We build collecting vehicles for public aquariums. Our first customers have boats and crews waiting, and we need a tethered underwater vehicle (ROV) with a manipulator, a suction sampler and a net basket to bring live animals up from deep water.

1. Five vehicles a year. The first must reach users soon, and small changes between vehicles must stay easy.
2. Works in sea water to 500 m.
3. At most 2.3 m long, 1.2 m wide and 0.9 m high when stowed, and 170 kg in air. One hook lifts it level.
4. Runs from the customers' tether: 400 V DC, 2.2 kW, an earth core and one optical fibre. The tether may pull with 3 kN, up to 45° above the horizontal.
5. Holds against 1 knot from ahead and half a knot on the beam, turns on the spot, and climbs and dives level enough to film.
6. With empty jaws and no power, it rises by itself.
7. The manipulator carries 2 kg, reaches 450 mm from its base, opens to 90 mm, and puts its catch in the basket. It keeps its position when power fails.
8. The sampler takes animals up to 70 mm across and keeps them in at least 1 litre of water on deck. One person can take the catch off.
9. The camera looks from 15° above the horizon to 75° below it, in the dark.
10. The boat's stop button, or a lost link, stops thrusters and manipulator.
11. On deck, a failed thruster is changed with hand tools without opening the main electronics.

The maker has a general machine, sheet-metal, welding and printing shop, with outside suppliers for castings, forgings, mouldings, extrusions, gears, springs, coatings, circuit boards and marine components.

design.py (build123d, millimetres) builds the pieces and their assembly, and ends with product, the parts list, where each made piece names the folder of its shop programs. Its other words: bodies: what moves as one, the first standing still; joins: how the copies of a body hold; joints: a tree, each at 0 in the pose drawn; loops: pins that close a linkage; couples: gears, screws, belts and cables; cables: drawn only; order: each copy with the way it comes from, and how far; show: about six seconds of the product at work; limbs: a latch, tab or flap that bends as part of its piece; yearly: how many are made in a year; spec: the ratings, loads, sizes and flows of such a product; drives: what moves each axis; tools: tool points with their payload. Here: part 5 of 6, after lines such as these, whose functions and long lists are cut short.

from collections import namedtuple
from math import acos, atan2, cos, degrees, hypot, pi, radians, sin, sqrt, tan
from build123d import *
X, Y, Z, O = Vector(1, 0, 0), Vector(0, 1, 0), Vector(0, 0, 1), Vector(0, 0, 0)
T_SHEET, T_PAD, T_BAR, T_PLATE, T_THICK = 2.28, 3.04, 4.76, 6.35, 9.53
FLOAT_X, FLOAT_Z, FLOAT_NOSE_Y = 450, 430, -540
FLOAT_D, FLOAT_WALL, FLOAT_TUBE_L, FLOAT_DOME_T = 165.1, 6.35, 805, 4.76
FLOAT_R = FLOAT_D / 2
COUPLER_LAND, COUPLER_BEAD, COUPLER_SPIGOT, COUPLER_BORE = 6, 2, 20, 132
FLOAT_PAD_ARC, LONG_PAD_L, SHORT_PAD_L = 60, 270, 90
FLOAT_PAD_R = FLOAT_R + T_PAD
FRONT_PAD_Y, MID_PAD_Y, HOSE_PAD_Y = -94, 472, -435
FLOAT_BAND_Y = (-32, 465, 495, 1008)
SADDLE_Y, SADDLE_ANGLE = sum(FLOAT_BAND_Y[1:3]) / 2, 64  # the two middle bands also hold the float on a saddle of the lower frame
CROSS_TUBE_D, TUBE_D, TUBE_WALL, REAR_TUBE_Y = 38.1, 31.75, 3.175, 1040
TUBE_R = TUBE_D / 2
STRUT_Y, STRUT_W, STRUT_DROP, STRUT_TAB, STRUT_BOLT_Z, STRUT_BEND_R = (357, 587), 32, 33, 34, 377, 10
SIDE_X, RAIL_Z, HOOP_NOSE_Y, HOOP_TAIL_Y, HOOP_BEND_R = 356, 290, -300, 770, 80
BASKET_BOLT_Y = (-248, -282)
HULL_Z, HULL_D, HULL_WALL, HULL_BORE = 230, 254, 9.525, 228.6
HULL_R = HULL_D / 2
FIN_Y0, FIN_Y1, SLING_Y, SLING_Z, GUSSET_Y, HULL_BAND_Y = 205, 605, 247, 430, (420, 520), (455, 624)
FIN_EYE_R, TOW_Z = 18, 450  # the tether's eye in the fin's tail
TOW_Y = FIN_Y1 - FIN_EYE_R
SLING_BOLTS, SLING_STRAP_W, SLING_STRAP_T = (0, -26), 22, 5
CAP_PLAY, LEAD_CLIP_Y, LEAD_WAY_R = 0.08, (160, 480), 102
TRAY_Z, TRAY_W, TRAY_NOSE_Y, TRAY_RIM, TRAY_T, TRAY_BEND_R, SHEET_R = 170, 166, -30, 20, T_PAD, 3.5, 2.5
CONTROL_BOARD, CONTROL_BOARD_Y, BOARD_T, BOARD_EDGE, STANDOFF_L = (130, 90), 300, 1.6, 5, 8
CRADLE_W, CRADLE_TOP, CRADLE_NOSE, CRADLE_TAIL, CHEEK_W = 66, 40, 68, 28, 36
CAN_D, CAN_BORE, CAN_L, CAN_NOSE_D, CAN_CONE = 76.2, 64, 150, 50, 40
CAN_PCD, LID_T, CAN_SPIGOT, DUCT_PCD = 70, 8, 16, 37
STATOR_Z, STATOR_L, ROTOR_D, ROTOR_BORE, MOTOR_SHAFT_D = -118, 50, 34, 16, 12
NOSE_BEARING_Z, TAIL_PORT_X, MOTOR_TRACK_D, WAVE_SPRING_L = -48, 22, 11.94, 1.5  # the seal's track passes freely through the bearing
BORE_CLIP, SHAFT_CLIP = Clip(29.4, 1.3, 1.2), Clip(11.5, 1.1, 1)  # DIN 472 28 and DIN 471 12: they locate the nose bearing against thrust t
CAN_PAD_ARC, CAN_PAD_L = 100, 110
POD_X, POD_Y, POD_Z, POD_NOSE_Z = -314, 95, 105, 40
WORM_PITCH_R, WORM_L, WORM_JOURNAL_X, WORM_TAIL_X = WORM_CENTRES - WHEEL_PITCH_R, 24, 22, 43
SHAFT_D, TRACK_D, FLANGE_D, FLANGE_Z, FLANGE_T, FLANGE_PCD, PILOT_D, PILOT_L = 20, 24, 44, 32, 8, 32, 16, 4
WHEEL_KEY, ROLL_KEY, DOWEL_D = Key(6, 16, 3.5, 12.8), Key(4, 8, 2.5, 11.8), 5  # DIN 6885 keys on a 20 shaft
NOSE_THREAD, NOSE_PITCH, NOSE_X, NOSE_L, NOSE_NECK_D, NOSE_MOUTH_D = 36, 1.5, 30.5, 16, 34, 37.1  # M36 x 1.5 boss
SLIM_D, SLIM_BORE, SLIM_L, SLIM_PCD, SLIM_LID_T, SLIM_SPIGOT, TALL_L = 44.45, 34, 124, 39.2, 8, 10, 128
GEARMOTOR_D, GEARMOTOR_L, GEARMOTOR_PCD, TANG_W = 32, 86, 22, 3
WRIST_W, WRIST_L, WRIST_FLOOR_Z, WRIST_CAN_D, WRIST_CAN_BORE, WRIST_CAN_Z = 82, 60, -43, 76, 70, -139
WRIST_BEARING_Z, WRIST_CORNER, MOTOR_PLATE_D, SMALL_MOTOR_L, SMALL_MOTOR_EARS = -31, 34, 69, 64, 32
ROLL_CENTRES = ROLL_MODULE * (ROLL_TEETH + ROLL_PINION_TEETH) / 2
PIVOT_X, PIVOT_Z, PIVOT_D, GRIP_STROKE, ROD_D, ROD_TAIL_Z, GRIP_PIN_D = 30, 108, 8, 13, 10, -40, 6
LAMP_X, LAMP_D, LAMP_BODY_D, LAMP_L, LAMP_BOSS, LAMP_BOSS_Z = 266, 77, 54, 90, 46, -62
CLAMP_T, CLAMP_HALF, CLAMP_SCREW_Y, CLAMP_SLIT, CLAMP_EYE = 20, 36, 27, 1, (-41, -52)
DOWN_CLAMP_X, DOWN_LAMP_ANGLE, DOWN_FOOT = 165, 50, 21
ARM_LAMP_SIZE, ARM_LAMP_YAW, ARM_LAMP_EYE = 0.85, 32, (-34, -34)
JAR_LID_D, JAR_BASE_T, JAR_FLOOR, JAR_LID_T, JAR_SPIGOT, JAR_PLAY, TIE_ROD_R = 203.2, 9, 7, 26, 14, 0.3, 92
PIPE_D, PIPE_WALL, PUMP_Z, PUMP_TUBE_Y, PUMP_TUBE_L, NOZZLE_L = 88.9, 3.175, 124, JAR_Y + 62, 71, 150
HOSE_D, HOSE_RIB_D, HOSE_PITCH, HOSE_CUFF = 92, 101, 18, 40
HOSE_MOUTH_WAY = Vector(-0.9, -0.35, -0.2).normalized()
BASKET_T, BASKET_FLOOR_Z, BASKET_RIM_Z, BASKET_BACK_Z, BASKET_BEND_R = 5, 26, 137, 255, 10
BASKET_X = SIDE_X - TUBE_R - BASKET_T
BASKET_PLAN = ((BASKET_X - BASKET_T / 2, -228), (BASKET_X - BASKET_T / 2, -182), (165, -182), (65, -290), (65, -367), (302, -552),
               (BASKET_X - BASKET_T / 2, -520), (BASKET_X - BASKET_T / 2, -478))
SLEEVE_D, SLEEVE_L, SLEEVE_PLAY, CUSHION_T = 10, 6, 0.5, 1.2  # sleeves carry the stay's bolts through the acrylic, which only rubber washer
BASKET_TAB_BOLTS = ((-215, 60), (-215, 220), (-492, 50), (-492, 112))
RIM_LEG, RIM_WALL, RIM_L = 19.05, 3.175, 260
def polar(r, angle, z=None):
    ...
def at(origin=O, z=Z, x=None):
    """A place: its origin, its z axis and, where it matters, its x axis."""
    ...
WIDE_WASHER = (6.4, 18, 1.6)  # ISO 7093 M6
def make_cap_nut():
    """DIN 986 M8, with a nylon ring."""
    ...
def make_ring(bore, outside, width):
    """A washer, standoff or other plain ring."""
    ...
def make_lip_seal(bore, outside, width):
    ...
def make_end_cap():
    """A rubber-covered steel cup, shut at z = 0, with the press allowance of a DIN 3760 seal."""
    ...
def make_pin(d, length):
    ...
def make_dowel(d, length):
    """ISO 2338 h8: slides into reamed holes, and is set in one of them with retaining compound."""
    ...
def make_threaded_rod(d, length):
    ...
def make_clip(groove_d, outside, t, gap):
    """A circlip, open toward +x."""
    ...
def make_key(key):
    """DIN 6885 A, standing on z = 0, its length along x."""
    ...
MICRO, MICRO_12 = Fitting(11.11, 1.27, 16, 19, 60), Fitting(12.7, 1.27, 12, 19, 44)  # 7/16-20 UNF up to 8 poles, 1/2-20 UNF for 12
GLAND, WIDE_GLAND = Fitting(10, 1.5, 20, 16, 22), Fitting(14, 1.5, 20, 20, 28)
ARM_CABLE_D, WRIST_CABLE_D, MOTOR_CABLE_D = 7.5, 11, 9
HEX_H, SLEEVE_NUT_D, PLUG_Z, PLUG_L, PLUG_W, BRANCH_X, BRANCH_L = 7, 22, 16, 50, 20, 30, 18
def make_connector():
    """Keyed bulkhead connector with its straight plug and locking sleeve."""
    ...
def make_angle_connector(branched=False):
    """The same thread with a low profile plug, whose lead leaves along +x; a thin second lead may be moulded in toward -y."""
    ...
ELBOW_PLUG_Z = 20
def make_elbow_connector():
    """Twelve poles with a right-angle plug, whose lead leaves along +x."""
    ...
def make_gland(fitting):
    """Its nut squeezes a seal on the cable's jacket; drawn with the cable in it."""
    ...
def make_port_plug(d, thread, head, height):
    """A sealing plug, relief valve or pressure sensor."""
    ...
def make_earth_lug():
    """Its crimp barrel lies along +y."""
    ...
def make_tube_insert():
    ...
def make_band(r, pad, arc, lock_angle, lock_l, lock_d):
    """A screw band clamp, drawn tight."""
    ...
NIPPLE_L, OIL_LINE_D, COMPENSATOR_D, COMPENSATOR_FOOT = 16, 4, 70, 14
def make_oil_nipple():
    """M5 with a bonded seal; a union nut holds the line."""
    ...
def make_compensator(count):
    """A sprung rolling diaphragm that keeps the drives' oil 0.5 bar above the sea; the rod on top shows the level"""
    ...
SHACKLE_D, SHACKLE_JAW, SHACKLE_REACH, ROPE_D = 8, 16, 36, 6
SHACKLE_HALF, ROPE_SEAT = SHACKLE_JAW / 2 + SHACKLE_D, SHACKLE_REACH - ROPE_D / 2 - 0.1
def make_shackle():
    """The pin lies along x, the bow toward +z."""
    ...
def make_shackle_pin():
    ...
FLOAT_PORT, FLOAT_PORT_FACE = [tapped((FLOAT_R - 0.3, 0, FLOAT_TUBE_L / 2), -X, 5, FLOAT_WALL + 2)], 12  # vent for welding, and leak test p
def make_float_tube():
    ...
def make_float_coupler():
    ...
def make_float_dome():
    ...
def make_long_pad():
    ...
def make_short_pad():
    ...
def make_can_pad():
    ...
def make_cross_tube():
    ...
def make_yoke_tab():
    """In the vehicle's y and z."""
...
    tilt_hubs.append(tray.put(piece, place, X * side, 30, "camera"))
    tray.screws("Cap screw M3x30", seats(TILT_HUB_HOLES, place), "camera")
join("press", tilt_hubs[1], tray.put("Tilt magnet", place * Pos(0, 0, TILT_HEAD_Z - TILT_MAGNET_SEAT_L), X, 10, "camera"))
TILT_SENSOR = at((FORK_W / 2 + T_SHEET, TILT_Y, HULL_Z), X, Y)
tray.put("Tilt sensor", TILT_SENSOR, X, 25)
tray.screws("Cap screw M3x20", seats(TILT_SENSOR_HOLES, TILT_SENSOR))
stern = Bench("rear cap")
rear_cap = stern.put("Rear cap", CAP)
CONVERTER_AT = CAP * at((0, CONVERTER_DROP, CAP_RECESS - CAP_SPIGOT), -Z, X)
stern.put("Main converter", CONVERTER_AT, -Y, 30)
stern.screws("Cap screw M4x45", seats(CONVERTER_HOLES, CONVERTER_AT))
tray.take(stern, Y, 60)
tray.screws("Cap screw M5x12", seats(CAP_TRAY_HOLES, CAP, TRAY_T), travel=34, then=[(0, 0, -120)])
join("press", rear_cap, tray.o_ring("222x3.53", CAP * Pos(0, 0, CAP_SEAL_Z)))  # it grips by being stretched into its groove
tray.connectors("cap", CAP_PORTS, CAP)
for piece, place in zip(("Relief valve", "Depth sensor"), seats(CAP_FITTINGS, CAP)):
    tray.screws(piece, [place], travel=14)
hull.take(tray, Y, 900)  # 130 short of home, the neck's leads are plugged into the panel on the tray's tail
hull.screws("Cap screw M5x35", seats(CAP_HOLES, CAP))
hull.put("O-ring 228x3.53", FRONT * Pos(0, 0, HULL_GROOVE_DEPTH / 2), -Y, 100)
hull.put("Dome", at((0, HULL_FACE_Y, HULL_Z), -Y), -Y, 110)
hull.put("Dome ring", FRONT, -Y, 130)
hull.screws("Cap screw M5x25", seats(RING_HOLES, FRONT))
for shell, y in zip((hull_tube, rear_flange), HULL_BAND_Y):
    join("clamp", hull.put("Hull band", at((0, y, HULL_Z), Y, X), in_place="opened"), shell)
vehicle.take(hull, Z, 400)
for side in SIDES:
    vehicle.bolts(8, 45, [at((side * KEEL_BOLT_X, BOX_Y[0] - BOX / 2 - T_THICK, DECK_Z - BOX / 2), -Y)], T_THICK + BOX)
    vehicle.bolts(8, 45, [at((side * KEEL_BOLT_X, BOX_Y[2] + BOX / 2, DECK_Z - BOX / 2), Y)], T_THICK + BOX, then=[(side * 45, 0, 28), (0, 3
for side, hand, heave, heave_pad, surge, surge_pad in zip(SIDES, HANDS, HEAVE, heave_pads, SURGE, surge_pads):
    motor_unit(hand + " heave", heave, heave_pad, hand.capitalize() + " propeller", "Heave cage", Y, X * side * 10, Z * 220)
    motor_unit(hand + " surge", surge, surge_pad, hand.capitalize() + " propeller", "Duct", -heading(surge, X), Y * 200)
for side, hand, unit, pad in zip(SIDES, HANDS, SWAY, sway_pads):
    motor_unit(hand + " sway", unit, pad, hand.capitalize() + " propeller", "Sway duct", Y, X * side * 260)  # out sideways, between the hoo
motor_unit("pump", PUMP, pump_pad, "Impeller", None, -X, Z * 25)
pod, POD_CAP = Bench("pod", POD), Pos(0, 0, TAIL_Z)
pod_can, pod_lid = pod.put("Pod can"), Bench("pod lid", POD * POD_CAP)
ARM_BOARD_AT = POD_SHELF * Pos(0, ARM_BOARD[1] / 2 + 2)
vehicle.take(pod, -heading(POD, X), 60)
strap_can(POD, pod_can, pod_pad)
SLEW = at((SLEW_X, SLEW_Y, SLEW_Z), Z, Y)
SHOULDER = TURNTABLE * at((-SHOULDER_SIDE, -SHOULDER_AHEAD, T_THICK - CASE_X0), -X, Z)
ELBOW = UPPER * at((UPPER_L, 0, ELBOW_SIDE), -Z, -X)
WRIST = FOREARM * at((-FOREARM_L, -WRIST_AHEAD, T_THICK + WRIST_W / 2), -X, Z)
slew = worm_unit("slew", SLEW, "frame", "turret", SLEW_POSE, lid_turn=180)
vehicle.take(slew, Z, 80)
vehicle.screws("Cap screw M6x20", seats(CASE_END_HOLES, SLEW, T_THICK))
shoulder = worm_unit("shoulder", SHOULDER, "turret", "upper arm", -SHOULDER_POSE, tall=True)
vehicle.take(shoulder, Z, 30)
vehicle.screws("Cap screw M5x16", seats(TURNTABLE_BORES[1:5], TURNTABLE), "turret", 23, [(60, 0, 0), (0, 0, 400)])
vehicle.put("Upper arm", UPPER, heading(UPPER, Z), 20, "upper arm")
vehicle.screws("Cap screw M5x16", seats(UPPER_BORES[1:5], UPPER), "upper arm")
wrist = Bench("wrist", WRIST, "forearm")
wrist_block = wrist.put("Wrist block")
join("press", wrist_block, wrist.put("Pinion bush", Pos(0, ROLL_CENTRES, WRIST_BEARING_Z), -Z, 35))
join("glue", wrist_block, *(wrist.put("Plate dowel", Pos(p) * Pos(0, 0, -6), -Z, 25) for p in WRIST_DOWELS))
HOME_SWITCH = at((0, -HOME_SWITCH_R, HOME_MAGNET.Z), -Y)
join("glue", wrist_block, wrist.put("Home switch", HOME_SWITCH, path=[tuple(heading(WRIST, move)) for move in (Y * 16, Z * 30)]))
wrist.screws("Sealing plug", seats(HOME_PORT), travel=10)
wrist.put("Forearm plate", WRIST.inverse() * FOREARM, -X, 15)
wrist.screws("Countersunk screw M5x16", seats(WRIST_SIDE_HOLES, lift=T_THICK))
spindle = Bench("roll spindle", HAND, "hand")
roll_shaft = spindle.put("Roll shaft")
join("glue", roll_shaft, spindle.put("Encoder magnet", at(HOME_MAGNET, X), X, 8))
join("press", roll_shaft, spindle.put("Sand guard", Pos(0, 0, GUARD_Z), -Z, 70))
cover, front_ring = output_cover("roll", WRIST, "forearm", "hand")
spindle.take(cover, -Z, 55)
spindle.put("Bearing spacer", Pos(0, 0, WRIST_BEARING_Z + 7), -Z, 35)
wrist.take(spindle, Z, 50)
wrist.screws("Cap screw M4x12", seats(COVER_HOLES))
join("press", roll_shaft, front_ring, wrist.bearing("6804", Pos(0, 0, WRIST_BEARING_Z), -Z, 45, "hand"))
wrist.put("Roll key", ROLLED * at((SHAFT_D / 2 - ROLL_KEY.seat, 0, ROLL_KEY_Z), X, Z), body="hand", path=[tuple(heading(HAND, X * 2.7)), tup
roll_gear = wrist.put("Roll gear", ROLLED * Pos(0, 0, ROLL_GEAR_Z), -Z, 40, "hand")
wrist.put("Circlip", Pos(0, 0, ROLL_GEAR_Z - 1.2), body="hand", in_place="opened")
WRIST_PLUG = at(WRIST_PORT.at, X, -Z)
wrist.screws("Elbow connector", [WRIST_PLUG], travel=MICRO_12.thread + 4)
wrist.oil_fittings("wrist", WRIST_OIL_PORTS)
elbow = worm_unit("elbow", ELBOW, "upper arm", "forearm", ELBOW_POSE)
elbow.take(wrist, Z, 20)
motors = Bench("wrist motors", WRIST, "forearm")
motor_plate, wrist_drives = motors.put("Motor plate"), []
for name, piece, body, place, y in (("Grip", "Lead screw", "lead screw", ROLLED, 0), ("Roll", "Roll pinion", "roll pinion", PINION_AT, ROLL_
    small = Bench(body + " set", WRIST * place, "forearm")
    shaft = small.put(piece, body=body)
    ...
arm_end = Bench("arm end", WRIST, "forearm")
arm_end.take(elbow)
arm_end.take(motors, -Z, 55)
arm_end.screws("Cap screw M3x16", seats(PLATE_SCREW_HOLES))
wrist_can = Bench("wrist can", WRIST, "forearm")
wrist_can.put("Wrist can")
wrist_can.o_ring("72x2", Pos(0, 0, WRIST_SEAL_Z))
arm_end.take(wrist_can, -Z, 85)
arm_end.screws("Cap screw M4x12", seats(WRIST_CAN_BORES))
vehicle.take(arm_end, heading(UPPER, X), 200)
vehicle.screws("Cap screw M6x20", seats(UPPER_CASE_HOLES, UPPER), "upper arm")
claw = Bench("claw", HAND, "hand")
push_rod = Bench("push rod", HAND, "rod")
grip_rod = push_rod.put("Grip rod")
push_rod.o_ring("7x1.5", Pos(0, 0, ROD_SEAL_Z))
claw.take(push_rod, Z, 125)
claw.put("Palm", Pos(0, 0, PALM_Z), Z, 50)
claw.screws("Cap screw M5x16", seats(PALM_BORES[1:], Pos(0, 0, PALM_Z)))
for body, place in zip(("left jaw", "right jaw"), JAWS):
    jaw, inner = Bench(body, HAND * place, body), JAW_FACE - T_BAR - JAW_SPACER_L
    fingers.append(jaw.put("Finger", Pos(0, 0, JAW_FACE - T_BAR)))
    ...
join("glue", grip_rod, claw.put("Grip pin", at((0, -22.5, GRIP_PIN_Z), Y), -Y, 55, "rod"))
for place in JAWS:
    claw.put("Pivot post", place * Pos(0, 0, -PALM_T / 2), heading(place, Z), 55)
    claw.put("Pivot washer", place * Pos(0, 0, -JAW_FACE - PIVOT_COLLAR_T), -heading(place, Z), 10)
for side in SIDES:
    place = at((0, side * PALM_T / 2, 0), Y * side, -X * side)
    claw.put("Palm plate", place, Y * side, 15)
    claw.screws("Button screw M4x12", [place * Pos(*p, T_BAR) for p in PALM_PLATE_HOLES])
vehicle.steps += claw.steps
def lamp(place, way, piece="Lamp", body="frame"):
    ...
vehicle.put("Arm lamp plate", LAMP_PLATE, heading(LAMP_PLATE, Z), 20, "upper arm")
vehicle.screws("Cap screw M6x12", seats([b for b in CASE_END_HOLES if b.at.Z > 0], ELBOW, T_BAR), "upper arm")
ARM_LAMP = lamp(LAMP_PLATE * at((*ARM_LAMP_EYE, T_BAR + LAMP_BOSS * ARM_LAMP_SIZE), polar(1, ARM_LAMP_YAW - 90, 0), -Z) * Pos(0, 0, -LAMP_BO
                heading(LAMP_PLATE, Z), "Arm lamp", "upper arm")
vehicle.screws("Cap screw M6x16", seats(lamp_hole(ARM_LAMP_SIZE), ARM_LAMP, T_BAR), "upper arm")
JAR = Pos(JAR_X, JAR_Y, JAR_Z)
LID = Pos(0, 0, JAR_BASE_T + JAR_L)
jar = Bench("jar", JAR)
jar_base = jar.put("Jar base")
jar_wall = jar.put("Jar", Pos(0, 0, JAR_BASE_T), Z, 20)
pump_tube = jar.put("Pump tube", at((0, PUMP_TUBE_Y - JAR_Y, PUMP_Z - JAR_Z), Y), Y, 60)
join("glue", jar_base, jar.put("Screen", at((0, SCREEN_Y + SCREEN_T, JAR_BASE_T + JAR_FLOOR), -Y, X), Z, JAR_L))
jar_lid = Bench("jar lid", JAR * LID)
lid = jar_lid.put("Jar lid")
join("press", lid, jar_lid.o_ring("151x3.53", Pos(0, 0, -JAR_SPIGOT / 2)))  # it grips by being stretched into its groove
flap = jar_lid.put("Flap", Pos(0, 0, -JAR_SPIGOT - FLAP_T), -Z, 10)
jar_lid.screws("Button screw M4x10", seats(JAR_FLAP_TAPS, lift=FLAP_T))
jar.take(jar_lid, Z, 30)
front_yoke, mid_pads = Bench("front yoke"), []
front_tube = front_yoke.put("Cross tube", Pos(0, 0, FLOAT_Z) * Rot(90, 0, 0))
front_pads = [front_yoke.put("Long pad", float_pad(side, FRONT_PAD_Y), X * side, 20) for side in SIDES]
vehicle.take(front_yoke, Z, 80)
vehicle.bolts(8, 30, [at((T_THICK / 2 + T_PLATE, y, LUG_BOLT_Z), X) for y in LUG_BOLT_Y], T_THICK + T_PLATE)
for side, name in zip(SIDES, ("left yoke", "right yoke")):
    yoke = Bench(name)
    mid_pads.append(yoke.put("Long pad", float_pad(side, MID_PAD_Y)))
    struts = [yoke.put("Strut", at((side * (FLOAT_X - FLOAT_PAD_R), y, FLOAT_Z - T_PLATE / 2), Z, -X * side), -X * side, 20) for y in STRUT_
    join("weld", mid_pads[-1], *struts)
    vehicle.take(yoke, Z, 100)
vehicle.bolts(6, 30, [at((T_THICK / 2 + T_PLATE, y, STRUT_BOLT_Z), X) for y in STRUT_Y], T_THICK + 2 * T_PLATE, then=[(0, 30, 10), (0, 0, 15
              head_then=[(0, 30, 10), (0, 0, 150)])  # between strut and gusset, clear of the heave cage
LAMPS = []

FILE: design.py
for x in (-LAMP_X - LAMP_BOSS - CLAMP_T, DOWN_CLAMP_X - CLAMP_T / 2, LAMP_X + LAMP_BOSS):
    place = Pos(0, 0, FLOAT_Z) * side_on(x)
    join("clamp", front_tube, vehicle.put("Lamp clamp", place, path=[(0, 0, -21), (0, -90, 0), (0, 0, 150)]), vehicle.put("Clamp cap", place, Z, 30))
    vehicle.screws("Button screw M5x25", seats(CLAMP_CAP_HOLES, place))
EYE_Y, EYE_Z = CLAMP_EYE[0], FLOAT_Z + CLAMP_EYE[1]
for side in SIDES:
    LAMPS.append(lamp(at((side * LAMP_X, EYE_Y + LAMP_BOSS_Z, EYE_Z), -Y, X * side), -Y))
    vehicle.screws("Cap screw M6x30", vehicle.washers(6, seats(lamp_hole(1), LAMPS[-1], CLAMP_T)))
DOWN = at((DOWN_CLAMP_X - CLAMP_T / 2 - T_SHEET, EYE_Y, EYE_Z), X, (0, *polar(-1, DOWN_LAMP_ANGLE)))
DOWN_LAMP, LOCATOR = at((DOWN_FOOT + T_SHEET, 0, T_SHEET + 15), X, Y), at(LOCATOR_EYE, -Z, polar(1, 35, 0))
down = Bench("down lamp", DOWN)
down.put("Down bracket")
down.put("Down lamp", DOWN_LAMP, X, 15)
down.screws("Button screw M4x8", seats(DOWN_LAMP_HOLES, DOWN_LAMP, T_SHEET))
vehicle.take(down, -Y, 80)
vehicle.bolts(6, 35, [DOWN * at(O, -Z)], T_SHEET + CLAMP_T, washers=["nut"])
vehicle.put("Locator", DOWN * LOCATOR, -Y, 60)
vehicle.screws("Cap screw M5x10", seats(LOCATOR_HOLE, DOWN * LOCATOR, T_SHEET))

# The basket
basket = Bench("basket")
basket_side = basket.put("Basket side", side_on(BASKET_X))
basket_wall = basket.put("Basket wall", at((BASKET_X - BASKET_T, BASKET_PLAN[0][1], BASKET_FLOOR_Z), X, Y), -X, 20)
basket.put("Edge guard", side_on(BASKET_X + BASKET_T), X, 10)
tab_bolts = [at((BASKET_X - BASKET_T, y, z), -X) for y, z in BASKET_TAB_BOLTS]
basket.bolts(5, 20, tab_bolts[:2], 2 * BASKET_T, washers=["head", "nut"])
basket.bolts(5, 25, tab_bolts[2:], 2 * BASKET_T + T_BAR, washers=["head"])
inward = Z.cross(FRONT_LEG)
RIM = at(FRONT_MIDDLE - inward * (BASKET_T / 2 + RIM_WALL), inward, -FRONT_LEG)
basket_rim = basket.put("Basket rim", RIM, Z, 30)
basket.bolts(4, 16, seats(RIM_HOLES, RIM), RIM_WALL + BASKET_T, washers=["nut"])
vehicle.take(basket, -Y, 150)
stay, NOZZLE_PAD = Bench("hose stay"), at(NOZZLE_MIDDLE, HOSE_MOUTH_WAY, NOZZLE_BACK)
hose_stay = stay.put("Hose stay", side_on(STAY_X))
nozzle_arm = stay.put("Nozzle arm", Pos(0, 0, NOZZLE_MIDDLE.Z - T_THICK / 2), -X, 20)
nozzle_pad = stay.put("Nozzle pad", NOZZLE_PAD, -NOZZLE_BACK, 20)
join("weld", nozzle_arm, hose_stay, nozzle_pad)
vehicle.take(stay, -Y, 100)
stay_bolts = [at((BASKET_X + BASKET_T, y, z), -X) for y in BASKET_BOLT_Y for z in (TUBE_R, RAIL_Z)]
for piece, lift in (("Bolt sleeve", 0), ("Rubber washer", BASKET_T), ("Wide washer", SLEEVE_L)):
    vehicle.screws(piece, [place * Pos(0, 0, lift) for place in stay_bolts], travel=10)
vehicle.bolts(6, 60, [place * Pos(0, 0, SLEEVE_L + WIDE_WASHER[2]) for place in stay_bolts], WIDE_WASHER[2] + SLEEVE_L + TUBE_D + T_THICK)
floor_mesh, lip_net, hood_top, *hood_rest, hood_tail = (vehicle.put(net, in_place="tied") for net in ("Floor mesh", "Lip net", "Hood top", "Hood side", "Hood roll", "Hood tail"))
join("sew", basket_wall, floor_mesh, hood_top)  # laced with twine through the holes of wall and side
join("sew", hood_top, *hood_rest)
join("sew", lip_net, hood_tail, vehicle.put("Lip apron", in_place="tied"))
join("sew", basket_side, vehicle.put("Side net", in_place="tied"))
for x in RIM_TIE_X:
    join("tie", vehicle.put("Rim tie", RIM * Pos(x, 0), in_place="tied"), basket_rim, lip_net)

# Floats, rear yoke and hose
floats = []
for side, name in zip(SIDES, ("left float", "right float")):
    bench, second = Bench(name, at((side * FLOAT_X, FLOAT_NOSE_Y, FLOAT_Z), Y, -Z)), FLOAT_TUBE_L + COUPLER_LAND
    tubes = [bench.put("Float tube")]
    coupler = bench.put("Float coupler", Pos(0, 0, FLOAT_TUBE_L + COUPLER_LAND / 2), Z, 30)
    tubes.append(bench.put("Float tube", Pos(0, 0, second), Z, 30))
    join("weld", tubes[0], coupler, bench.put("Float dome", way=-Z, travel=20))
    join("weld", tubes[1], coupler, bench.put("Float dome", at(Z * (second + FLOAT_TUBE_L), -Z), Z, 20))
    bench.screws("Sealing plug", [place for z in (0, second) for place in seats(FLOAT_PORT, Pos(0, 0, z))], travel=12)
    vehicle.take(bench, Vector(side * 0.9, 0, 0.44), 80)
    floats.append(tubes)
rear_yoke = Bench("rear yoke")
rear_tube = rear_yoke.put("Cross tube", Pos(0, REAR_TUBE_Y, FLOAT_Z) * Rot(90, 0, 0))
rear_pads = [rear_yoke.put("Short pad", float_pad(side, REAR_TUBE_Y - 10), X * side, 20) for side in SIDES]
join("weld", rear_tube, *rear_pads)
vehicle.take(rear_yoke, Y, 200)
for side, (fore, aft), front_pad, mid_pad, saddle, rear_pad in zip(SIDES, floats, front_pads, mid_pads, saddles, rear_pads):
    for y, tube, pad in zip(FLOAT_BAND_Y[::3], (fore, aft), (front_pad, rear_pad)):
        join("clamp", vehicle.put("Float band", float_pad(side, y), in_place="opened"), tube, pad)
    for y in FLOAT_BAND_Y[1:3]:
        join("clamp", vehicle.put("Saddle band", float_pad(side, y, SADDLE_ANGLE / 2), in_place="opened"), aft, mid_pad, saddle)
HOSE_PAD = at((FLOAT_X, HOSE_PAD_Y, FLOAT_Z), Y, SADDLE_WAY)
hose_rest = Bench("hose rest", HOSE_PAD)
hose_pad, hose_saddle = hose_rest.put("Short pad"), hose_rest.put("Hose saddle", at((FLOAT_PAD_R, -T_PLATE / 2, 0), Y, Z), X, 20)
join("weld", hose_pad, hose_saddle)
vehicle.take(hose_rest, SADDLE_WAY.normalized(), 20)
join("clamp", vehicle.put("Rest band", HOSE_PAD, in_place="opened"), floats[1][0], hose_pad)

vehicle.put("Sling", Pos(0, SLING_Y, SLING_Z), Z, 70)
vehicle.bolts(8, 35, [at((T_THICK / 2 + SLING_STRAP_T, SLING_Y, SLING_Z + z), X) for z in SLING_BOLTS], T_THICK + 2 * SLING_STRAP_T, then=[(0, -30, 0), (0, 0, 400)])

# The strop leads the tether's pull straight into the hull's fin; a bolted clamp on the rear tube takes what pulls upward or across
TETHER_ANCHOR = Pos(0, REAR_TUBE_Y, FLOAT_Z)
ANCHOR_CLAMP = TETHER_ANCHOR * side_on(-ANCHOR_W / 2)
join("clamp", rear_tube, vehicle.put("Anchor block", ANCHOR_CLAMP, Z, 30), vehicle.put("Anchor cap", ANCHOR_CLAMP, -Z, 30))
vehicle.screws("Cap screw M8x40", seats(ANCHOR_CAP_HOLES, ANCHOR_CLAMP))
anchor = vehicle.put("Tether anchor", TETHER_ANCHOR, -Y, ANCHOR_HALF + ANCHOR_TAIL + 5)
vehicle.put("Anchor nut", TETHER_ANCHOR * at((0, ANCHOR_HALF, ANCHOR_RISE), Y), Y, 30)
TOW_EYE = at((0, TOW_Y, TOW_Z), STROP, X)
eyes = [TOW_EYE, TOW_EYE * at(Z * STROP.length, -Z, X)]
shackles = [vehicle.put("Shackle", eye, heading(eye, Z), 40) for eye in eyes]
join("linked", vehicle.put("Strop", TOW_EYE, in_place="threaded"), *shackles)
for eye in eyes:
    vehicle.step([vehicle.copy("Shackle spacer", eye * at(X * side * T_THICK / 2, X * side)) for side in SIDES], Z, 30)
vehicle.screws("Shackle pin", [eye * at(X * -SHACKLE_HALF, -X, Y) for eye in eyes], travel=2 * SHACKLE_HALF + 2, then=[(0, -30, 10), (0, 0, 400)])
WHIP_TIE = at((WHIP_TIE_X, 0, FLOAT_Z), -X, WHIP_TIE_WAY)
join("tie", vehicle.put("Whip tie", WHIP_TIE, in_place="tied"), front_tube)
STRUT_TIE = Pos(112, STRUT_Y[1], FLOAT_Z)
join("tie", vehicle.put("Strut tie", STRUT_TIE * Rot(0, 0, 45) * Rot(90, 0, 0), in_place="tied"), struts[1])

# The shut jar goes in and comes out through the right hoop, once hose and tie rods are off
vehicle.take(jar, path=[(0, -100, 0), (27, -71, 0), (0, 0, -17), (70, 30, 0), (230, 0, 0)])
for k, p in enumerate(TIE_ROD_AT, 1):
    tie_rod = Bench(f"tie rod {k}", JAR * Pos(*p))
    tie_rod.put("Tie rod", Pos(0, 0, TIE_ROD_L - 8))
    tie_rod.put("Knurled nut M5", LID * Pos(0, 0, JAR_LID_T), Z, 22)
    tie_rod.put("Lock nut M5", LID * Pos(0, 0, JAR_LID_T + 11.5), Z, 12)
    vehicle.take(tie_rod, Z, TIE_ROD_L)
for x in (-205, -86, 42, 223):
    join("tie", vehicle.put("Cable tie", at((x, 0, FLOAT_Z), X, Z), in_place="tied"), front_tube)
hose = vehicle.put("Hose", in_place="threaded")
nozzle = vehicle.put("Nozzle", at(HOSE_MOUTH - HOSE_MOUTH_WAY * HOSE_CUFF, HOSE_MOUTH_WAY), HOSE_MOUTH_WAY, 50)
for side in SIDES:
    join("clamp", vehicle.put("Nozzle band", NOZZLE_PAD * Pos(0, 0, side * NOZZLE_BAND_Z), in_place="opened"), nozzle, nozzle_pad)
for s, spigot in ((HOSE_CUFF / 2, nozzle), (HOSE_L - HOSE_CUFF / 2, lid)):
    join("clamp", vehicle.put("Hose clip", Location(along_hose(s)), in_place="opened"), hose)
    join("press", hose, spigot)  # a push fit, which the clip squeezes
sleeve, SLEEVE_CLIP = vehicle.put("Hose sleeve", in_place="wound"), along_hose(HOSE_RIBS[SLEEVE_RIBS[0]] + HOSE_PITCH / 2)
join("press", hose, sleeve)  # tape that is wound on under tension
join("clamp", vehicle.put("Sleeve clip", at(SLEEVE_CLIP.origin, SLEEVE_CLIP.z_dir, Z.cross(SLEEVE_CLIP.z_dir)), in_place="opened"), sleeve)
HOSE_TIE = along_hose(HOSE_RIBS[TIE_RIB])
HOSE_TIE = at(HOSE_TIE.origin, HOSE_TIE.z_dir, HOSE_TIE.z_dir.cross(X))
join("tie", hose, vehicle.put("Hose tie", HOSE_TIE, in_place="tied"))
join("tie", vehicle.put("Saddle tie", at(SADDLE_AT, -Y, -SADDLE_WAY), in_place="tied"), hose, hose_saddle)
join("tie", vehicle.put("Hose strap", at((FLOAT_X, STRAP_AT.Y, FLOAT_Z), Y, (STRAP_AT.X - FLOAT_X, 0, STRAP_AT.Z - FLOAT_Z)), in_place="tied"), floats[1][0], hose)

ORDER += vehicle.steps


# ---------------------------------------------------------------- cables

CABLES = []
RUBBER, CREAM, WRAP, OIL_LINE = "black rubber", "#e3d3b0 plastic", "#a9a7a0 plastic", "#8b8d8a plastic"
POWER, SIGNAL, MOTOR_LEADS = "black plastic", "grey plastic", ((-1, "red plastic"), (1, "black plastic"))  # sheathed cables inside, and single leads


def cable(d, finish, start, way, end, bodies=("frame", "frame")):
    """From one place, along its z, through the points (x, y, z[, body]), into another against its z."""
    points = [start.position, *(Vector(*p[:3]) for p in way), end.position]
    on = [bodies[0], *(p[3] if len(p) > 3 else bodies[0] for p in way), bodies[1]]
    chords = [b - a for a, b in zip(points, points[1:])]
    ways = [heading(start, Z), *((a.normalized() * b.length + b.normalized() * a.length).normalized() for a, b in zip(chords, chords[1:])), -heading(end, Z)]
    CABLES.append({"d": d, "finish": finish, "through": [[body, tuple(p), tuple(w)] for body, p, w in zip(on, points, ways)]})


def plug(name, k=0, fitting=MICRO):
    return PORTS[name][k] * Pos(0, 0, fitting.length)


def angle_plug(name, k=0):
    return PORTS[name][k] * at((PLUG_L, 0, PLUG_Z), X)


def pins(name, k=0, x=0, y=0, fitting=MICRO):
    """The inner end of a connector or gland."""
    return PORTS[name][k] * at((x, y, -fitting.thread), -Z)


def on(frame, *points):
    return [tuple(point(frame, *p)) for p in points]


def mirrored(points, side):
    return [(side * x, y, z) for x, y, z in points]


def lacing(knot, r, body="frame"):
    """A turn of cord about the knot's z."""
    cable(2, POWER, knot * at(X * r, Y), on(knot, *(polar(r, a, 0) for a in (90, 180, 270))), knot * at(X * r, -Y), (body, body))


def tail(place, size=1):
    return place * at(Z * LAMP_TAIL_Z * size, -Z)


# The tether's whip, the seizings on it and on the hood's roll, and the lanyard from the hose's tie to the stay
cable(WHIP_D, CREAM, TETHER_ANCHOR * ANCHOR_SPOUT * Pos(0, 0, ANCHOR_SPOUT_L),
      [(43, 918, 429), (56, 780, 434), *on(STRUT_TIE, *((-y / 6, y, (T_PLATE + WHIP_D) / 2 + 1.5) for y in (20, -20))), (129, 330, 486), (50, 175, 510), (-49, 72, 499), *on(WHIP_TIE * WHIP_IN_TIE, (0, 0, -14), (0, 0, 0), (0, 0, 14)), (-197, -92, 354), (-210, -112, 262),
       (-190, -118, 164), (-148, -100, 95), (-85, -62, 62), (5, -52, 60), (58, -118, 78), (22, -196, 98), (-45, -238, 94), (-112, -250, 128), (-160, -216, 205)], TETHER_PLUG * Pos(0, 0, TETHER_PLUG_L))
for _, p, way in CABLES[-1]["through"][14:19:4]:
    lacing(at(p, way), WHIP_D / 2 + 1)
for *p, r in HOOD_ROLL[3:6:2]:
    lacing(at(p, X), r + 1.5)
cable(3, POWER, HOSE_TIE * at((HOSE_RIB_D / 2 + 4, 0, -4.8), -Z), [(350, -596, 340)], at((STAY_X, *STAY_EYE), -X))

# Lamps and locator
cable(6, RUBBER, angle_plug("neck", 0), [(-134, 33, 349), (-172, 23, 386), (-202, 21, 403), (-236, 32, 397), (-258, 24, 384)], tail(LAMPS[0]))
cable(6, RUBBER, angle_plug("neck", 1), [(-51, 49, 382), (-84, 39, 396), (-72, -15, 405), (-25, -27, 407), (42, -26, 414), (91, -26, 434), (127, -19, 456), (165, -6, 466), (215, 23, 451), (243, 43, 412),
                                         (261, 28, 384)], tail(LAMPS[1]))
cable(6, RUBBER, angle_plug("neck", 2), [(55, 51, 381), (89, 37, 396), (68, -41, 403), (60, -88, 384), (90, -95, 344), (117, -68, 351)], DOWN * LOCATOR * at((45, 0, 31), X))
cable(6, RUBBER, angle_plug("neck", 3), [(143, 42, 333), (165, 14, 378), (117, -27, 383), (113, -47, 366)], DOWN * DOWN_LAMP * at((0, -28, 13), -Y))

# Thrusters, pump and pod
MOTOR_UNITS = ("pump", "right heave", "right surge", "right sway", "left sway", "left surge", "left heave")  # in the order of the rear cap's ports
THRUSTER_WAYS = {"surge": [(63, 814, 332), (97, 783, 380), (99, 689, 349), (133, 640, 290), (179, 623, 247)],
                 "heave": [(70, 815, 249), (97, 794, 178), (134, 710, 160), (146, 600, 185), (172, 500, 205), (211, 400, 201)],
                 "sway": [(22, 815, 281), (51, 801, 190), (105, 730, 136), (130, 640, 145)]}
for side, hand in zip(SIDES, HANDS):
    for use, way in THRUSTER_WAYS.items():
        cable(MOTOR_CABLE_D, RUBBER, plug("cap", MOTOR_UNITS.index(f"{hand} {use}")), mirrored(way, side), angle_plug(f"{hand} {use}"))
cable(MOTOR_CABLE_D, RUBBER, plug("cap", 0), [(89, 811, 228), (115, 780, 149), (139, 690, 106), (145, 600, 77), (139, 500, 80), (179, 442, 112)], angle_plug("pump"))
cable(MOTOR_CABLE_D, RUBBER, plug("cap", 7), [(-90, 812, 226), (-112, 780, 149), (-125, 690, 101), (-130, 600, 72), (-140, 405, 66), (-201, 302, 70), (-289, 255, 93)], plug("pod nose"))

# The thrusters' oil lines
for outlet, (name, way) in zip(PORTS["Thruster compensator"], (
        ("right sway", [(-163, 675, 64), (0, 664, 64), (79, 648, 63), (109, 600, 65), (105, 533, 83), (111, 512, 123)]),
        ("right heave", [(-166, 682, 64), (0, 670, 64), (85, 654, 64), (119, 600, 62), (127, 405, 64), (179, 330, 91), (229, 304, 164)]),
        ("pump", [(-169, 689, 64), (0, 677, 64), (220, 660, 64), (279, 600, 64), (272, 509, 92), (260, 465, 124)]),
        ("right surge", [(-173, 694, 62), (0, 683, 64), (216, 668, 66), (262, 621, 111), (268, 595, 187), (267, 599, 227)]),
        ("left sway", [(-208, 675, 80), (-181, 657, 104), (-151, 600, 100), (-117, 546, 104), (-105, 516, 145), (-116, 511, 167)]),
        ("left surge", [(-229, 675, 83), (-252, 633, 153), (-271, 589, 218), (-258, 597, 271)]),
        ("left heave", [(-257, 673, 64), (-288, 646, 64), (-269, 501, 63), (-254, 400, 70), (-204, 309, 150)]))):
    cable(OIL_LINE_D, OIL_LINE, outlet, way, PORTS[name + " oil"][0])

# The arm's harness, with a loop of slack beside the slew axis; the oil lines run along the cables that pass a joint
ARM_WAYS = {"slew": [(-295, -150, 82), (-225, -180, 76), (-151, -168, 63), (-100, -166, 55), (-75, -205, 47), (-104, -239, 42)],
            "shoulder": [(-312, -170, 145), (-285, -266, 152), (-258, -336, 175), (-242, -342, 197), (-225, -329, 218), (-218, -315, 227), (-216, -297, 238), (-218, -281, 258), (-220, -287, 303),
                         (-219, -300, 314)],  # an S behind the motor's can, which draws out as the arm slews
            "wrist": [(-300, -170, 122), (-256, -280, 160), (-178, -339, 168), (-102, -349, 153), (-55, -398, 132), (-72, -446, 122), (-116, -477, 133, "turret"), (-144, -508, 170, "turret"),
                      (-148, -540, 215, "upper arm")],
            "elbow": [(-285, -170, 125), (-245, -278, 144), (-179, -344, 154), (-108, -361, 144), (-76, -394, 131), (-95, -435, 119), (-147, -426, 114, "turret"), (-177, -385, 113, "turret"),
                      (-218, -332, 113, "turret"), (-267, -322, 131, "upper arm")]}


def beside(name, d, last):
    return [(x, y, z + (d + OIL_LINE_D) / 2, *more) for x, y, z, *more in ARM_WAYS[name][1:last]]


ARM_OIL_WAYS = {"shoulder": [(-240, -60, 90), (-288, -170, 155), *((x - 7, y, z + 6) for x, y, z in ARM_WAYS["shoulder"][1:]), (-223, -345, 337, "turret"), (-222, -391, 347, "turret"), (-232, -427, 338, "turret")],
                "wrist": [(-228, -60, 86), *beside("wrist", WRIST_CABLE_D, 7), (-135, -510, 172, "turret"), (-126, -542, 218, "upper arm"), (-114, -556, 266, "forearm"), (-128, -556, 295, "forearm")],
                "elbow": [(-216, -60, 86), *beside("elbow", ARM_CABLE_D, 8), (-237, -374, 103, "turret"), (-277, -404, 83, "upper arm")],
                "slew": [(-190, -60, 73), (-212, -180, 39)]}
ARM_ENDS = (("shoulder", ARM_CABLE_D, angle_plug("shoulder"), "turret"), ("wrist", WRIST_CABLE_D, WRIST * WRIST_PLUG * at((MICRO_12.length, 0, ELBOW_PLUG_Z), X), "forearm"),
            ("elbow", ARM_CABLE_D, angle_plug("elbow"), "upper arm"), ("slew", ARM_CABLE_D, angle_plug("slew"), "frame"))
for outlet, (name, d, end, body) in zip(PORTS["Arm compensator"], ARM_ENDS):
    cable(d, WRAP, plug("pod " + name, fitting=POD_GLANDS[name][2]), ARM_WAYS[name], end, ("frame", body))
    cable(OIL_LINE_D, OIL_LINE, outlet, ARM_OIL_WAYS[name], PORTS[name + " oil"][0], ("frame", body))
    if name == "wrist":  # turns of lacing cord hold the two together
        for link, p, way in CABLES[-2]["through"][4:-3]:
            lacing(at(Vector(p) + Z * OIL_LINE_D / 2, way), (d + OIL_LINE_D) / 2 + 1, link)
cable(ARM_CABLE_D, WRAP, plug("pod lamp", fitting=GLAND),
      [(-315, -172, 101), (-264, -281, 128), (-187, -344, 143), (-116, -354, 130), (-99, -395, 122), (-136, -427, 130), (-193, -394, 144, "turret"), (-235, -363, 166, "turret"),
       (-306, -398, 241, "upper arm"), (-340, -442, 340, "upper arm"), (-361, -490, 363, "upper arm")], tail(ARM_LAMP, ARM_LAMP_SIZE), ("frame", "upper arm"))
ENCODER_WAY = [(70, 10, -38), (139, 52, -49), (171, 69, -39)]
for name, unit, body, way in (("slew", SLEW, "frame", [(49, 0, -31), (89, 0, -9), (130, -2, 35), (165, -2, 42)]), ("shoulder", SHOULDER, "turret", ENCODER_WAY), ("elbow", ELBOW, "upper arm", ENCODER_WAY)):
    cable(4, RUBBER, PORTS[name + " encoder"][0], on(unit, *way), PORTS[name][0] * at((BRANCH_X, -BRANCH_L, PLUG_Z), -Y), (body, body))

    # In the can: the motor's leads. The encoder's cores go on in the plug's moulding
    gap = (TALL_L + LID_T if name == "shoulder" else SLIM_L + SLIM_LID_T) - MICRO.thread - NOSE_L - GEARMOTOR_L
    for y, colour in MOTOR_LEADS:
        cable(1.6, colour, pins(name, 0, 0, y), [], pins(name, 0, 0, y) * at(Z * gap, -Z), (body, body))

# In the wrist, the motor units and the pod; the wrist encoders' thin wires run with their motors' leads
for y, dy in ((0, -1.2), (ROLL_CENTRES, 1.2)):
    for dx, colour in MOTOR_LEADS:
        way = on(WRIST, *((WIRE_WAY[0] + 1 + dx, WIRE_WAY[1] + dy, z) for z in (-35, -WRIST_L - 6)), (24 + dx, y / 2 - 6, -98))
        cable(1.4, colour, WRIST * WRIST_PLUG * at((-dx, 0, -MICRO_12.thread), -Z), way, WRIST * at((11, y, -WRIST_L - SMALL_MOTOR_L + 9 - 2 * dx), X), ("forearm", "forearm"))
cable(1.4, SIGNAL, WRIST * WRIST_PLUG * at((0, 2.5, -MICRO_12.thread), -Z),
      on(WRIST, *((WIRE_WAY[0] - 2, WIRE_WAY[1], z) for z in (-35, -WRIST_L - 2)), (10, -22, -WRIST_L - 14), *((*HOME_WIRE_WAY, z) for z in (-WRIST_L - 2, -WRIST_L + 4, -30, -24))),
      WRIST * HOME_SWITCH * Pos(0, 0, HOME_SWITCH_L), ("forearm", "forearm"))
for name in MOTOR_UNITS:
    cable(5, POWER, pins(name), [], pins(name) * at(Z * (STATOR_Z - 8 - TAIL_Z + LID_T - MICRO.thread), -Z))
ARM_BOARD_TOP = POD * POD_CAP * ARM_BOARD_AT * Pos(0, 0, STANDOFF_L + BOARD_T)
for name, (_, _, gland) in POD_GLANDS.items():
    (x, y), start = ARM_SOCKETS[name], pins("pod " + name, fitting=gland)
    cable(3, POWER, start, [*on(start, (0, 0, 6)), *on(ARM_BOARD_TOP, (x * 0.8, y + 11, 22))], ARM_BOARD_TOP * Pos(x, y))
cable(3, POWER, pins("pod nose"), [*on(pins("pod nose"), (0, 0, POD_NOSE_Z - 6)), *on(ARM_BOARD_TOP, (8, -35, 30), (11, 35, 32), (0, 47, 34), (-11, 35, 32), (-6, -22, 28))],
      ARM_BOARD_TOP * Pos(*ARM_SOCKETS["supply"]))


# In the hull
def terminal(name, end, x=0, k=0):
    unit = UNITS[name]
    return Pos(unit.places[k][0] + x, unit.places[k][1] + end * (unit.length / 2 - 7), TRAY_Z + unit.height)


def converter(end, x):
    return CONVERTER_AT * Pos(x, end * (CONVERTER.length / 2 - 7), CONVERTER.height)


def socket(name):
    return Pos(0, CONTROL_BOARD_Y, TRAY_Z - TRAY_T + STANDOFF_L + BOARD_T) * Pos(*CONTROL_SOCKETS[name])


def arch(d, finish, start, end, z):
    """Between two upright terminals, by way of the height z."""
    a, b = start.position, end.position
    run = Vector(b.X - a.X, b.Y - a.Y)
    shoulder = run.normalized() * min(run.length / 2, 30)
    level = [a + shoulder * 2, b - shoulder * 2] if run.length > 200 else []
    cable(d, finish, start, [(p.X, p.Y, z) for p in (a + shoulder, *level, b - shoulder)][:1 if run.length < 70 else None], end)

cable(6, POWER, converter(1, -62), [(-62, 560, 256), (-56, 400, 268), (-50, 370, 250)], terminal("Contactor", -1, -8))
cable(4, POWER, converter(1, 62), [(62, 560, 252), (52, 300, 250), (22, 205, 232)], terminal("Small converter", -1, -20))
arch(6, POWER, terminal("Contactor", 1, 8), terminal("Bus block", -1, -20), 252)
arch(4, POWER, terminal("Small converter", 1, -12), socket("supply"), 236)
arch(4, POWER, terminal("Small converter", 1, 12), terminal("Contactor", -1, 9), 254)
arch(3, SIGNAL, terminal("Fibre modem", 1), socket("modem"), 226)
arch(3, SIGNAL, socket("contactor"), terminal("Contactor", -1), 240)
arch(3, SIGNAL, socket("drivers"), terminal("Motor driver", -1, -9), 244)
DRIVER_CHAIN = (0, 3, 4, 5, 6, 2, 1)
for a, b in zip(DRIVER_CHAIN, DRIVER_CHAIN[1:]):
    arch(3, SIGNAL, terminal("Motor driver", -1, -9 if a else 9, a), terminal("Motor driver", -1, -9, b), 218)
for k, port in enumerate((5, 2, 1, 6, 4, 3, 0)):
    arch(4, POWER, terminal("Bus block", 1, 30 - 10 * port), terminal("Motor driver", -1, 0, k), 226 + 5 * k)
    start, end = terminal("Motor driver", 1, 0, k), pins("cap", port)
    a, b = start.position, end.position
    cable(5, POWER, start, [((a.X + b.X) / 2, a.Y + 24, b.Z - 14), (b.X, b.Y - 45, b.Z)], end)
cable(3.4, POWER, terminal("Contactor", 1, -8), [(-56, 409, 232), (-62, 420, 220)], terminal("Arm breaker", -1, -6))
arch(3, SIGNAL, socket("breaker"), terminal("Arm breaker", -1, 7), 262)
for start, x in ((terminal("Arm breaker", 1), -1.8), (socket("arm"), 1.8)):
    a, b = start.position, pins("cap", 7, x).position
    cable(3.4, POWER, start, [(a.X - 6, a.Y + 30, 256), (-70, 570, 262), (b.X, b.Y - 45, b.Z)], pins("cap", 7, x))
arch(3, POWER, Pos(*BLOWER.places[0], TRAY_Z) * Pos(32, 20, BLOWER.height), socket("blower"), 226)
arch(3, SIGNAL, terminal("Compass", 1), socket("compass"), 246)
cable(3, SIGNAL, socket("depth"), [(34, 370, 268), (24, 600, 272)], CAP * at(CAP_FITTINGS[1].at - Z * 10, -Z))
cable(2, SIGNAL, PROBE * at((0, 6, 5), Y), [(20, -42, 160), (56, -40, 166), (64, -20, 200), (62, 120, 222), (46, 295, 220)], socket("leak"))
cable(2, SIGNAL, TILT_SENSOR * at((11, 0, TILT_SENSOR_Z + TILT_SENSOR_L - 5), X), [(68, 0, 230), (58, 120, 228), (44, 268, 216)], socket("tilt angle"))

# The neck's leads: through the clips, round a service loop and into the plug panel; the tray's own harness goes on from there
TETHER_PINS, CROWN_Z = TETHER_SOCKET * at(Z * -16, -Z), HULL_Z + LEAD_WAY_R
NECK_LEADS = [(3, "green and yellow plastic", TETHER_PINS * Pos(-4, 0)), (3, "brown plastic", TETHER_PINS * Pos(0, -2)), (3, "blue plastic", TETHER_PINS * Pos(0, 2)),
              (2, "orange plastic", TETHER_PINS * Pos(4, 0)), *((4, POWER, pins("neck", k)) for k in range(4))]
panel = [terminal("Plug panel", -1, 11 * (k - 3.5)) for k in range(len(NECK_LEADS))]
for k, (d, colour, start) in enumerate(NECK_LEADS):
    x, end = 4.6 * (k - 3.5), terminal("Plug panel", 1, panel[k].position.X)
    crown = [(x, y + side * 25, CROWN_Z) for y in LEAD_CLIP_Y for side in SIDES]
    cable(d, colour, start, [*on(start, (0, 0, 18)), *crown, (x, 610, CROWN_Z), (x, 635, CROWN_Z), (x, 660, CROWN_Z - 24), (1.5 * x, 636, CROWN_Z - 50), (end.position.X, 606, 254)], end)
cable(3, NECK_LEADS[0][1], panel[0], [(-50, 590, 216), (-64, 620, 204), (-68, 626, 182)], EARTH_LUG * at((0, 14, 2.5), Y))
for k in (1, 2):
    x = panel[k].position.X + 5
    cable(3, NECK_LEADS[k][1], panel[k], [(x, 596, 216), (x, 616, 204), (x, 626, 186)], converter(-1, x))
arch(2, NECK_LEADS[3][1], panel[3], terminal("Fibre modem", 1, 14), 280)
for start, name in zip(panel[4:], ("left lamp", "right lamp", "locator", "down lamp")):
    arch(4, POWER, start, socket(name), 286)
cable(3, SIGNAL, TILT * at((15, CRADLE_TAIL + 18, 28), Y), [(15, -96, 302), (14, -60, 300, "frame"), (6, 20, 270, "frame"), (-24, 155, 242, "frame")], terminal("Fibre modem", -1, 10), ("camera", "frame"))
cable(3, POWER, TILT * at((-11, CRADLE_TAIL + 14, 27), Y), [(-10, -96, 300), (-6, -60, 296, "frame"), (8, 20, 276, "frame"), (17, 220, 244, "frame")], socket("camera"), ("camera", "frame"))
cable(3, POWER, TILT_DRIVE * at(Z * -62, -Z), [(32, -44, 214), (36, 10, 236), (40, 222, 238)], socket("tilt"))

if __name__ == "__main__":
    assembly = Compound(children=[
        *placed("Side hoop", make_side_hoop()),  # Side hoop
        *placed("Low cross tube", make_low_cross_tube()),  # Low cross tube
        *placed("Cross member", make_cross_member()),  # Cross member
        *placed("Post", make_post()),  # Post
        *placed("Arm beam", make_arm_beam()),  # Arm beam
        *placed("Nose plate", make_nose_plate()),  # Nose plate
        *placed("Float rest", make_float_rest()),  # Float rest
        *placed("Surge web", make_surge_web()),  # Surge web
        *placed("Can pad", make_can_pad()),  # Can pad
        *placed("Pod web", make_pod_web()),  # Pod web
        *placed("Pump web", make_pump_web()),  # Pump web
        *placed("Saddle web", make_saddle_web()),  # Saddle web
        *placed("Jar shelf", make_jar_shelf()),  # Jar shelf
        *placed("Tube insert", make_tube_insert()),  # Tube insert
        *placed("Hoop core", make_hoop_core()),  # Hoop core
        *placed("Sway boom", make_sway_boom()),  # Sway boom
        *placed("Ballast", make_ballast()),  # Ballast
        *placed("Trim ballast", make_trim_ballast()),  # Trim ballast
        *placed("Arm compensator", make_compensator(4)),  # Arm compensator
        *placed("Thruster compensator", make_compensator(7)),  # Thruster compensator
        *placed("Oil nipple", make_oil_nipple()),  # Oil nipple
        *placed("Anode", make_anode()),  # Anode
        *placed("Hull tube", make_hull_tube()),  # Hull tube
        *placed("Fin", make_fin()),  # Fin
        *placed("Rear flange", make_rear_flange()),  # Rear flange
        *placed("Front flange", make_front_flange()),  # Front flange
        *placed("Yoke lug", make_yoke_lug()),  # Yoke lug
        *placed("Keel", make_keel()),  # Keel
        *placed("Gusset", make_gusset()),  # Gusset
        *placed("Wing", make_wing()),  # Wing
        *placed("Tray", make_tray()),  # Tray
        *placed("Tray glide", make_tray_glide()),  # Tray glide
        *placed("Leak probe", make_leak_probe()),  # Leak probe
        *placed("Lead clip", make_lead_clip()),  # Lead clip
        *placed("Compass", make_unit(UNITS["Compass"])),  # Compass
        *placed("Plug panel", make_unit(UNITS["Plug panel"])),  # Plug panel
        *placed("Blower", make_blower()),  # Blower
        *placed("Main converter", make_unit(CONVERTER, CONVERTER_HOLES)),  # Main converter
        *placed("Small converter", make_unit(UNITS["Small converter"])),  # Small converter
        *placed("Fibre modem", make_unit(UNITS["Fibre modem"])),  # Fibre modem
        *placed("Contactor", make_unit(UNITS["Contactor"])),  # Contactor
        *placed("Arm breaker", make_unit(UNITS["Arm breaker"])),  # Arm breaker
        *placed("Bus block", make_unit(UNITS["Bus block"])),  # Bus block
        *placed("Motor driver", make_unit(UNITS["Motor driver"])),  # Motor driver
        *placed("Standoff", make_ring(3, 4.2, STANDOFF_L)),  # Standoff
        *placed("Control board", make_control_board()),  # Control board
        *placed("Earth lug", make_earth_lug()),  # Earth lug
        *placed("Fork", make_fork()),  # Fork
        *placed("Tilt motor", make_tilt_motor()),  # Tilt motor
        *placed("Tilt motor shaft", make_tilt_motor_shaft()),  # Tilt motor shaft
        *placed("Tilt pinion", make_tilt_pinion()),  # Tilt pinion
        *placed("Cradle", make_cradle()),  # Cradle
        *placed("Camera", make_camera()),  # Camera
        *placed("Tilt gear", make_tilt_gear()),  # Tilt gear
        *placed("Tilt stub", make_tilt_stub()),  # Tilt stub
        *placed("Tilt magnet", make_pin(TILT_MAGNET_D, TILT_MAGNET_L)),  # Tilt magnet
        *placed("Tilt sensor", make_tilt_sensor()),  # Tilt sensor
        *placed("Rear cap", make_rear_cap()),  # Rear cap
        *placed("Connector", make_connector()),  # Connector
        *placed("Relief valve", make_port_plug(10, 10, 16, 18)),  # Relief valve
        *placed("Depth sensor", make_port_plug(10, 10, 16, 12)),  # Depth sensor
        *placed("Dome", make_dome()),  # Dome
        *placed("Dome ring", make_dome_ring()),  # Dome ring
        *placed("Angle connector", make_angle_connector()),  # Angle connector
        *placed("Tether socket", make_tether_socket()),  # Tether socket
        *placed("Tether plug", make_tether_plug()),  # Tether plug
        *placed("Hull band", make_band(HULL_R, 0, 0, 215, 60, 11)),  # Hull band
        *placed("Sling", make_sling()),  # Sling
        *placed("Strop", make_strop()),  # Strop
        *placed("Shackle", make_shackle()),  # Shackle
        *placed("Shackle pin", make_shackle_pin()),  # Shackle pin
        *placed("Shackle spacer", make_ring(SHACKLE_D + 0.4, 18, 3)),  # Shackle spacer
        *placed("Motor can", make_motor_can()),  # Motor can
        *placed("Stator", make_stator()),  # Stator
        *placed("Motor shaft", make_motor_shaft()),  # Motor shaft
        *placed("Rotor", make_ring(ROTOR_BORE, ROTOR_D, STATOR_L)),  # Rotor
        *placed("Tail cap", make_tail_cap()),  # Tail cap
        *placed("Wave spring", make_ring(22, 27.4, WAVE_SPRING_L)),  # Wave spring
        *placed("Bore circlip", make_clip(23.6, BORE_CLIP.groove_d, BORE_CLIP.t, 6)),  # Bore circlip
        *placed("Shaft circlip", make_clip(SHAFT_CLIP.groove_d, 15.6, SHAFT_CLIP.t, 2)),  # Shaft circlip
        *placed("Lip seal 12", make_lip_seal(MOTOR_SHAFT_D, 24, 7)),  # Lip seal 12
        *placed("Drive pin", make_pin(3, 24)),  # Drive pin
        *placed("Left propeller", make_left_propeller()),  # Left propeller
        *placed("Cap nut", make_cap_nut()),  # Cap nut
        *placed("Spinner", make_spinner()),  # Spinner
        *placed("Can band", make_band(CAN_D / 2, T_PAD, CAN_PAD_ARC, 100, 26, 9)),  # Can band
        *placed("Duct", make_duct()),  # Duct
        *placed("Sway duct", make_sway_duct()),  # Sway duct
        *placed("Heave cage", make_heave_cage()),  # Heave cage
        *placed("Cage lid", make_cage_lid()),  # Cage lid
        *placed("Right propeller", make_right_propeller()),  # Right propeller
        *placed("Pump stator", make_stator()),  # Pump stator
        *placed("Pump rotor", make_ring(ROTOR_BORE, ROTOR_D, STATOR_L)),  # Pump rotor
        *placed("Pump guard", make_pump_guard()),  # Pump guard
        *placed("Impeller", make_impeller()),  # Impeller
        *placed("Pod can", make_pod_can()),  # Pod can
        *placed("Pod cap", make_pod_cap()),  # Pod cap
        *placed("Pod shelf", make_pod_shelf()),  # Pod shelf
        *placed("Arm board", make_arm_board()),  # Arm board
        *placed("Cable gland", make_gland(GLAND)),  # Cable gland
        *placed("Wide cable gland", make_gland(WIDE_GLAND)),  # Wide cable gland
        *placed("Signal connector", make_angle_connector(branched=True)),  # Signal connector
        *placed("Gear case", make_gear_case()),  # Gear case
        *placed("Output shaft", make_output_shaft()),  # Output shaft
        *placed("Output cover", make_output_cover()),  # Output cover
        *placed("End cap", make_end_cap()),  # End cap
        *placed("Lip seal 24", make_lip_seal(TRACK_D, 35, 7)),  # Lip seal 24
        *placed("Wheel key", make_key(WHEEL_KEY)),  # Wheel key
        *placed("Worm wheel", make_worm_wheel()),  # Worm wheel
        *placed("Circlip", make_clip(19, 24, 1.2, 3)),  # Circlip
        *placed("Encoder magnet", make_pin(6, 3)),  # Encoder magnet
        *placed("Flange dowel", make_dowel(DOWEL_D, 12)),  # Flange dowel
        *placed("Worm", make_worm()),  # Worm
        *placed("Shim", make_ring(22, 32, SHIM_T)),  # Shim
        *placed("Slim can", make_slim_can()),  # Slim can
        *placed("Gearmotor", make_gearmotor()),  # Gearmotor
        *placed("Gearmotor shaft", make_tang_shaft(NOSE_X + NOSE_L - WORM_TAIL_X + WORM_SLOT_DEPTH - 0.3, WORM_SLOT_DEPTH)),  # Gearmotor shaft
        *placed("Slim lid", make_slim_lid()),  # Slim lid
        *placed("Encoder", make_encoder()),  # Encoder
        *placed("Slew shoe", make_slew_shoe()),  # Slew shoe
        *placed("Tall can", make_tall_can()),  # Tall can
        *placed("Tall lid", make_tall_lid()),  # Tall lid
        *placed("Turntable", make_turntable()),  # Turntable
        *placed("Upper arm", make_upper_arm()),  # Upper arm
        *placed("Wrist block", make_wrist_block()),  # Wrist block
        *placed("Pinion bush", make_ring(STUB_D, BUSH_D, BUSH_L)),  # Pinion bush
        *placed("Plate dowel", make_dowel(3, 12)),  # Plate dowel
        *placed("Home switch", make_pin(HOME_SWITCH_D, HOME_SWITCH_L)),  # Home switch
        *placed("Forearm plate", make_forearm_plate()),  # Forearm plate
        *placed("Roll shaft", make_roll_shaft()),  # Roll shaft
        *placed("Sand guard", make_sand_guard()),  # Sand guard
        *placed("Bearing spacer", make_bearing_spacer()),  # Bearing spacer
        *placed("Roll key", make_key(ROLL_KEY)),  # Roll key
        *placed("Roll gear", make_roll_gear()),  # Roll gear
        *placed("Elbow connector", make_elbow_connector()),  # Elbow connector
        *placed("Motor plate", make_motor_plate()),  # Motor plate
        *placed("Lead screw", make_lead_screw()),  # Lead screw
        *placed("Small circlip", make_clip(SMALL_GROOVE_D, 10.6, 0.8, 2)),  # Small circlip
        *placed("Grip motor", make_small_gearmotor("608")),  # Grip motor
        *placed("Grip motor shaft", make_tang_shaft(3.8)),  # Grip motor shaft
        *placed("Roll pinion", make_roll_pinion()),  # Roll pinion
        *placed("Roll motor", make_small_gearmotor("698")),  # Roll motor
        *placed("Roll motor shaft", make_tang_shaft(3.8)),  # Roll motor shaft
        *placed("Wrist can", make_wrist_can()),  # Wrist can
        *placed("Grip rod", make_grip_rod()),  # Grip rod
        *placed("Palm", make_palm()),  # Palm
        *placed("Finger", make_finger()),  # Finger
        *placed("Jaw spacer", make_jaw_spacer()),  # Jaw spacer
        *placed("Grip pin", make_dowel(GRIP_PIN_D, 45)),  # Grip pin
        *placed("Pivot post", make_pivot_post()),  # Pivot post
        *placed("Pivot bush", make_pivot_bush()),  # Pivot bush
        *placed("Pivot washer", make_pivot_washer()),  # Pivot washer
        *placed("Palm plate", make_palm_plate()),  # Palm plate
        *placed("Arm lamp plate", make_arm_lamp_plate()),  # Arm lamp plate
        *placed("Arm lamp", make_lamp(ARM_LAMP_SIZE)),  # Arm lamp
        *placed("Arm lamp glass", make_lamp_glass(ARM_LAMP_SIZE)),  # Arm lamp glass
        *placed("Jar base", make_jar_base()),  # Jar base
        *placed("Jar", make_jar()),  # Jar
        *placed("Pump tube", make_pump_tube()),  # Pump tube
        *placed("Screen", make_screen()),  # Screen
        *placed("Jar lid", make_jar_lid()),  # Jar lid
        *placed("Flap", make_flap()),  # Flap
        *placed("Tie rod", make_threaded_rod(5, TIE_ROD_L)),  # Tie rod
        *placed("Cross tube", make_cross_tube()),  # Cross tube
        *placed("Long pad", make_long_pad()),  # Long pad
        *placed("Yoke tab", make_yoke_tab()),  # Yoke tab
        *placed("Strut", make_strut()),  # Strut
        *placed("Lamp clamp", make_lamp_clamp()),  # Lamp clamp
        *placed("Clamp cap", make_clamp_cap()),  # Clamp cap
        *placed("Lamp", make_lamp(1)),  # Lamp
        *placed("Lamp glass", make_lamp_glass(1)),  # Lamp glass
        *placed("Down bracket", make_down_bracket()),  # Down bracket
        *placed("Down lamp", make_down_lamp()),  # Down lamp
        *placed("Locator", make_locator()),  # Locator
        *placed("Basket side", make_basket_side()),  # Basket side
        *placed("Bolt sleeve", make_ring(WIDE_WASHER[0], SLEEVE_D, SLEEVE_L)),  # Bolt sleeve
        *placed("Rubber washer", make_ring(SLEEVE_D, WIDE_WASHER[1], CUSHION_T)),  # Rubber washer
        *placed("Wide washer", make_ring(*WIDE_WASHER)),  # Wide washer
        *placed("Basket wall", make_basket_wall()),  # Basket wall
        *placed("Edge guard", make_edge_guard()),  # Edge guard
        *placed("Basket rim", make_basket_rim()),  # Basket rim
        *placed("Hose stay", make_hose_stay()),  # Hose stay
        *placed("Nozzle arm", make_nozzle_arm()),  # Nozzle arm
        *placed("Nozzle pad", make_nozzle_pad()),  # Nozzle pad
        *placed("Nozzle band", make_band(PIPE_D / 2, T_PAD, CAN_PAD_ARC, 100, 26, 9)),  # Nozzle band
        *placed("Hose saddle", make_hose_saddle()),  # Hose saddle
        *placed("Floor mesh", make_floor_mesh()),  # Floor mesh
        *placed("Lip net", make_lip_net()),  # Lip net
        *placed("Lip apron", make_lip_apron()),  # Lip apron
        *placed("Side net", make_side_net()),  # Side net
        *placed("Hood top", make_hood_top()),  # Hood top
        *placed("Hood side", make_hood_side()),  # Hood side
        *placed("Hood roll", make_hood_roll()),  # Hood roll
        *placed("Hood tail", make_hood_tail()),  # Hood tail
        *placed("Rim tie", make_rim_tie()),  # Rim tie
        *placed("Float tube", make_float_tube()),  # Float tube
        *placed("Float coupler", make_float_coupler()),  # Float coupler
        *placed("Float dome", make_float_dome()),  # Float dome
        *placed("Sealing plug", make_port_plug(5, 6, 10, 5)),  # Sealing plug
        *placed("Short pad", make_short_pad()),  # Short pad
        *placed("Float band", make_band(FLOAT_R, T_PAD, FLOAT_PAD_ARC, 10, 60, 11)),  # Float band
        *placed("Rest band", make_band(FLOAT_R, T_PAD, FLOAT_PAD_ARC, 70, 60, 11)),  # Rest band
        *placed("Saddle band", make_band(FLOAT_R, T_PAD, FLOAT_PAD_ARC + SADDLE_ANGLE, -SADDLE_ANGLE / 2, 60, 11)),  # Saddle band
        *placed("Tether anchor", make_tether_anchor()),  # Tether anchor
        *placed("Anchor nut", make_anchor_nut()),  # Anchor nut
        *placed("Anchor block", make_anchor_block()),  # Anchor block
        *placed("Anchor cap", make_anchor_cap()),  # Anchor cap
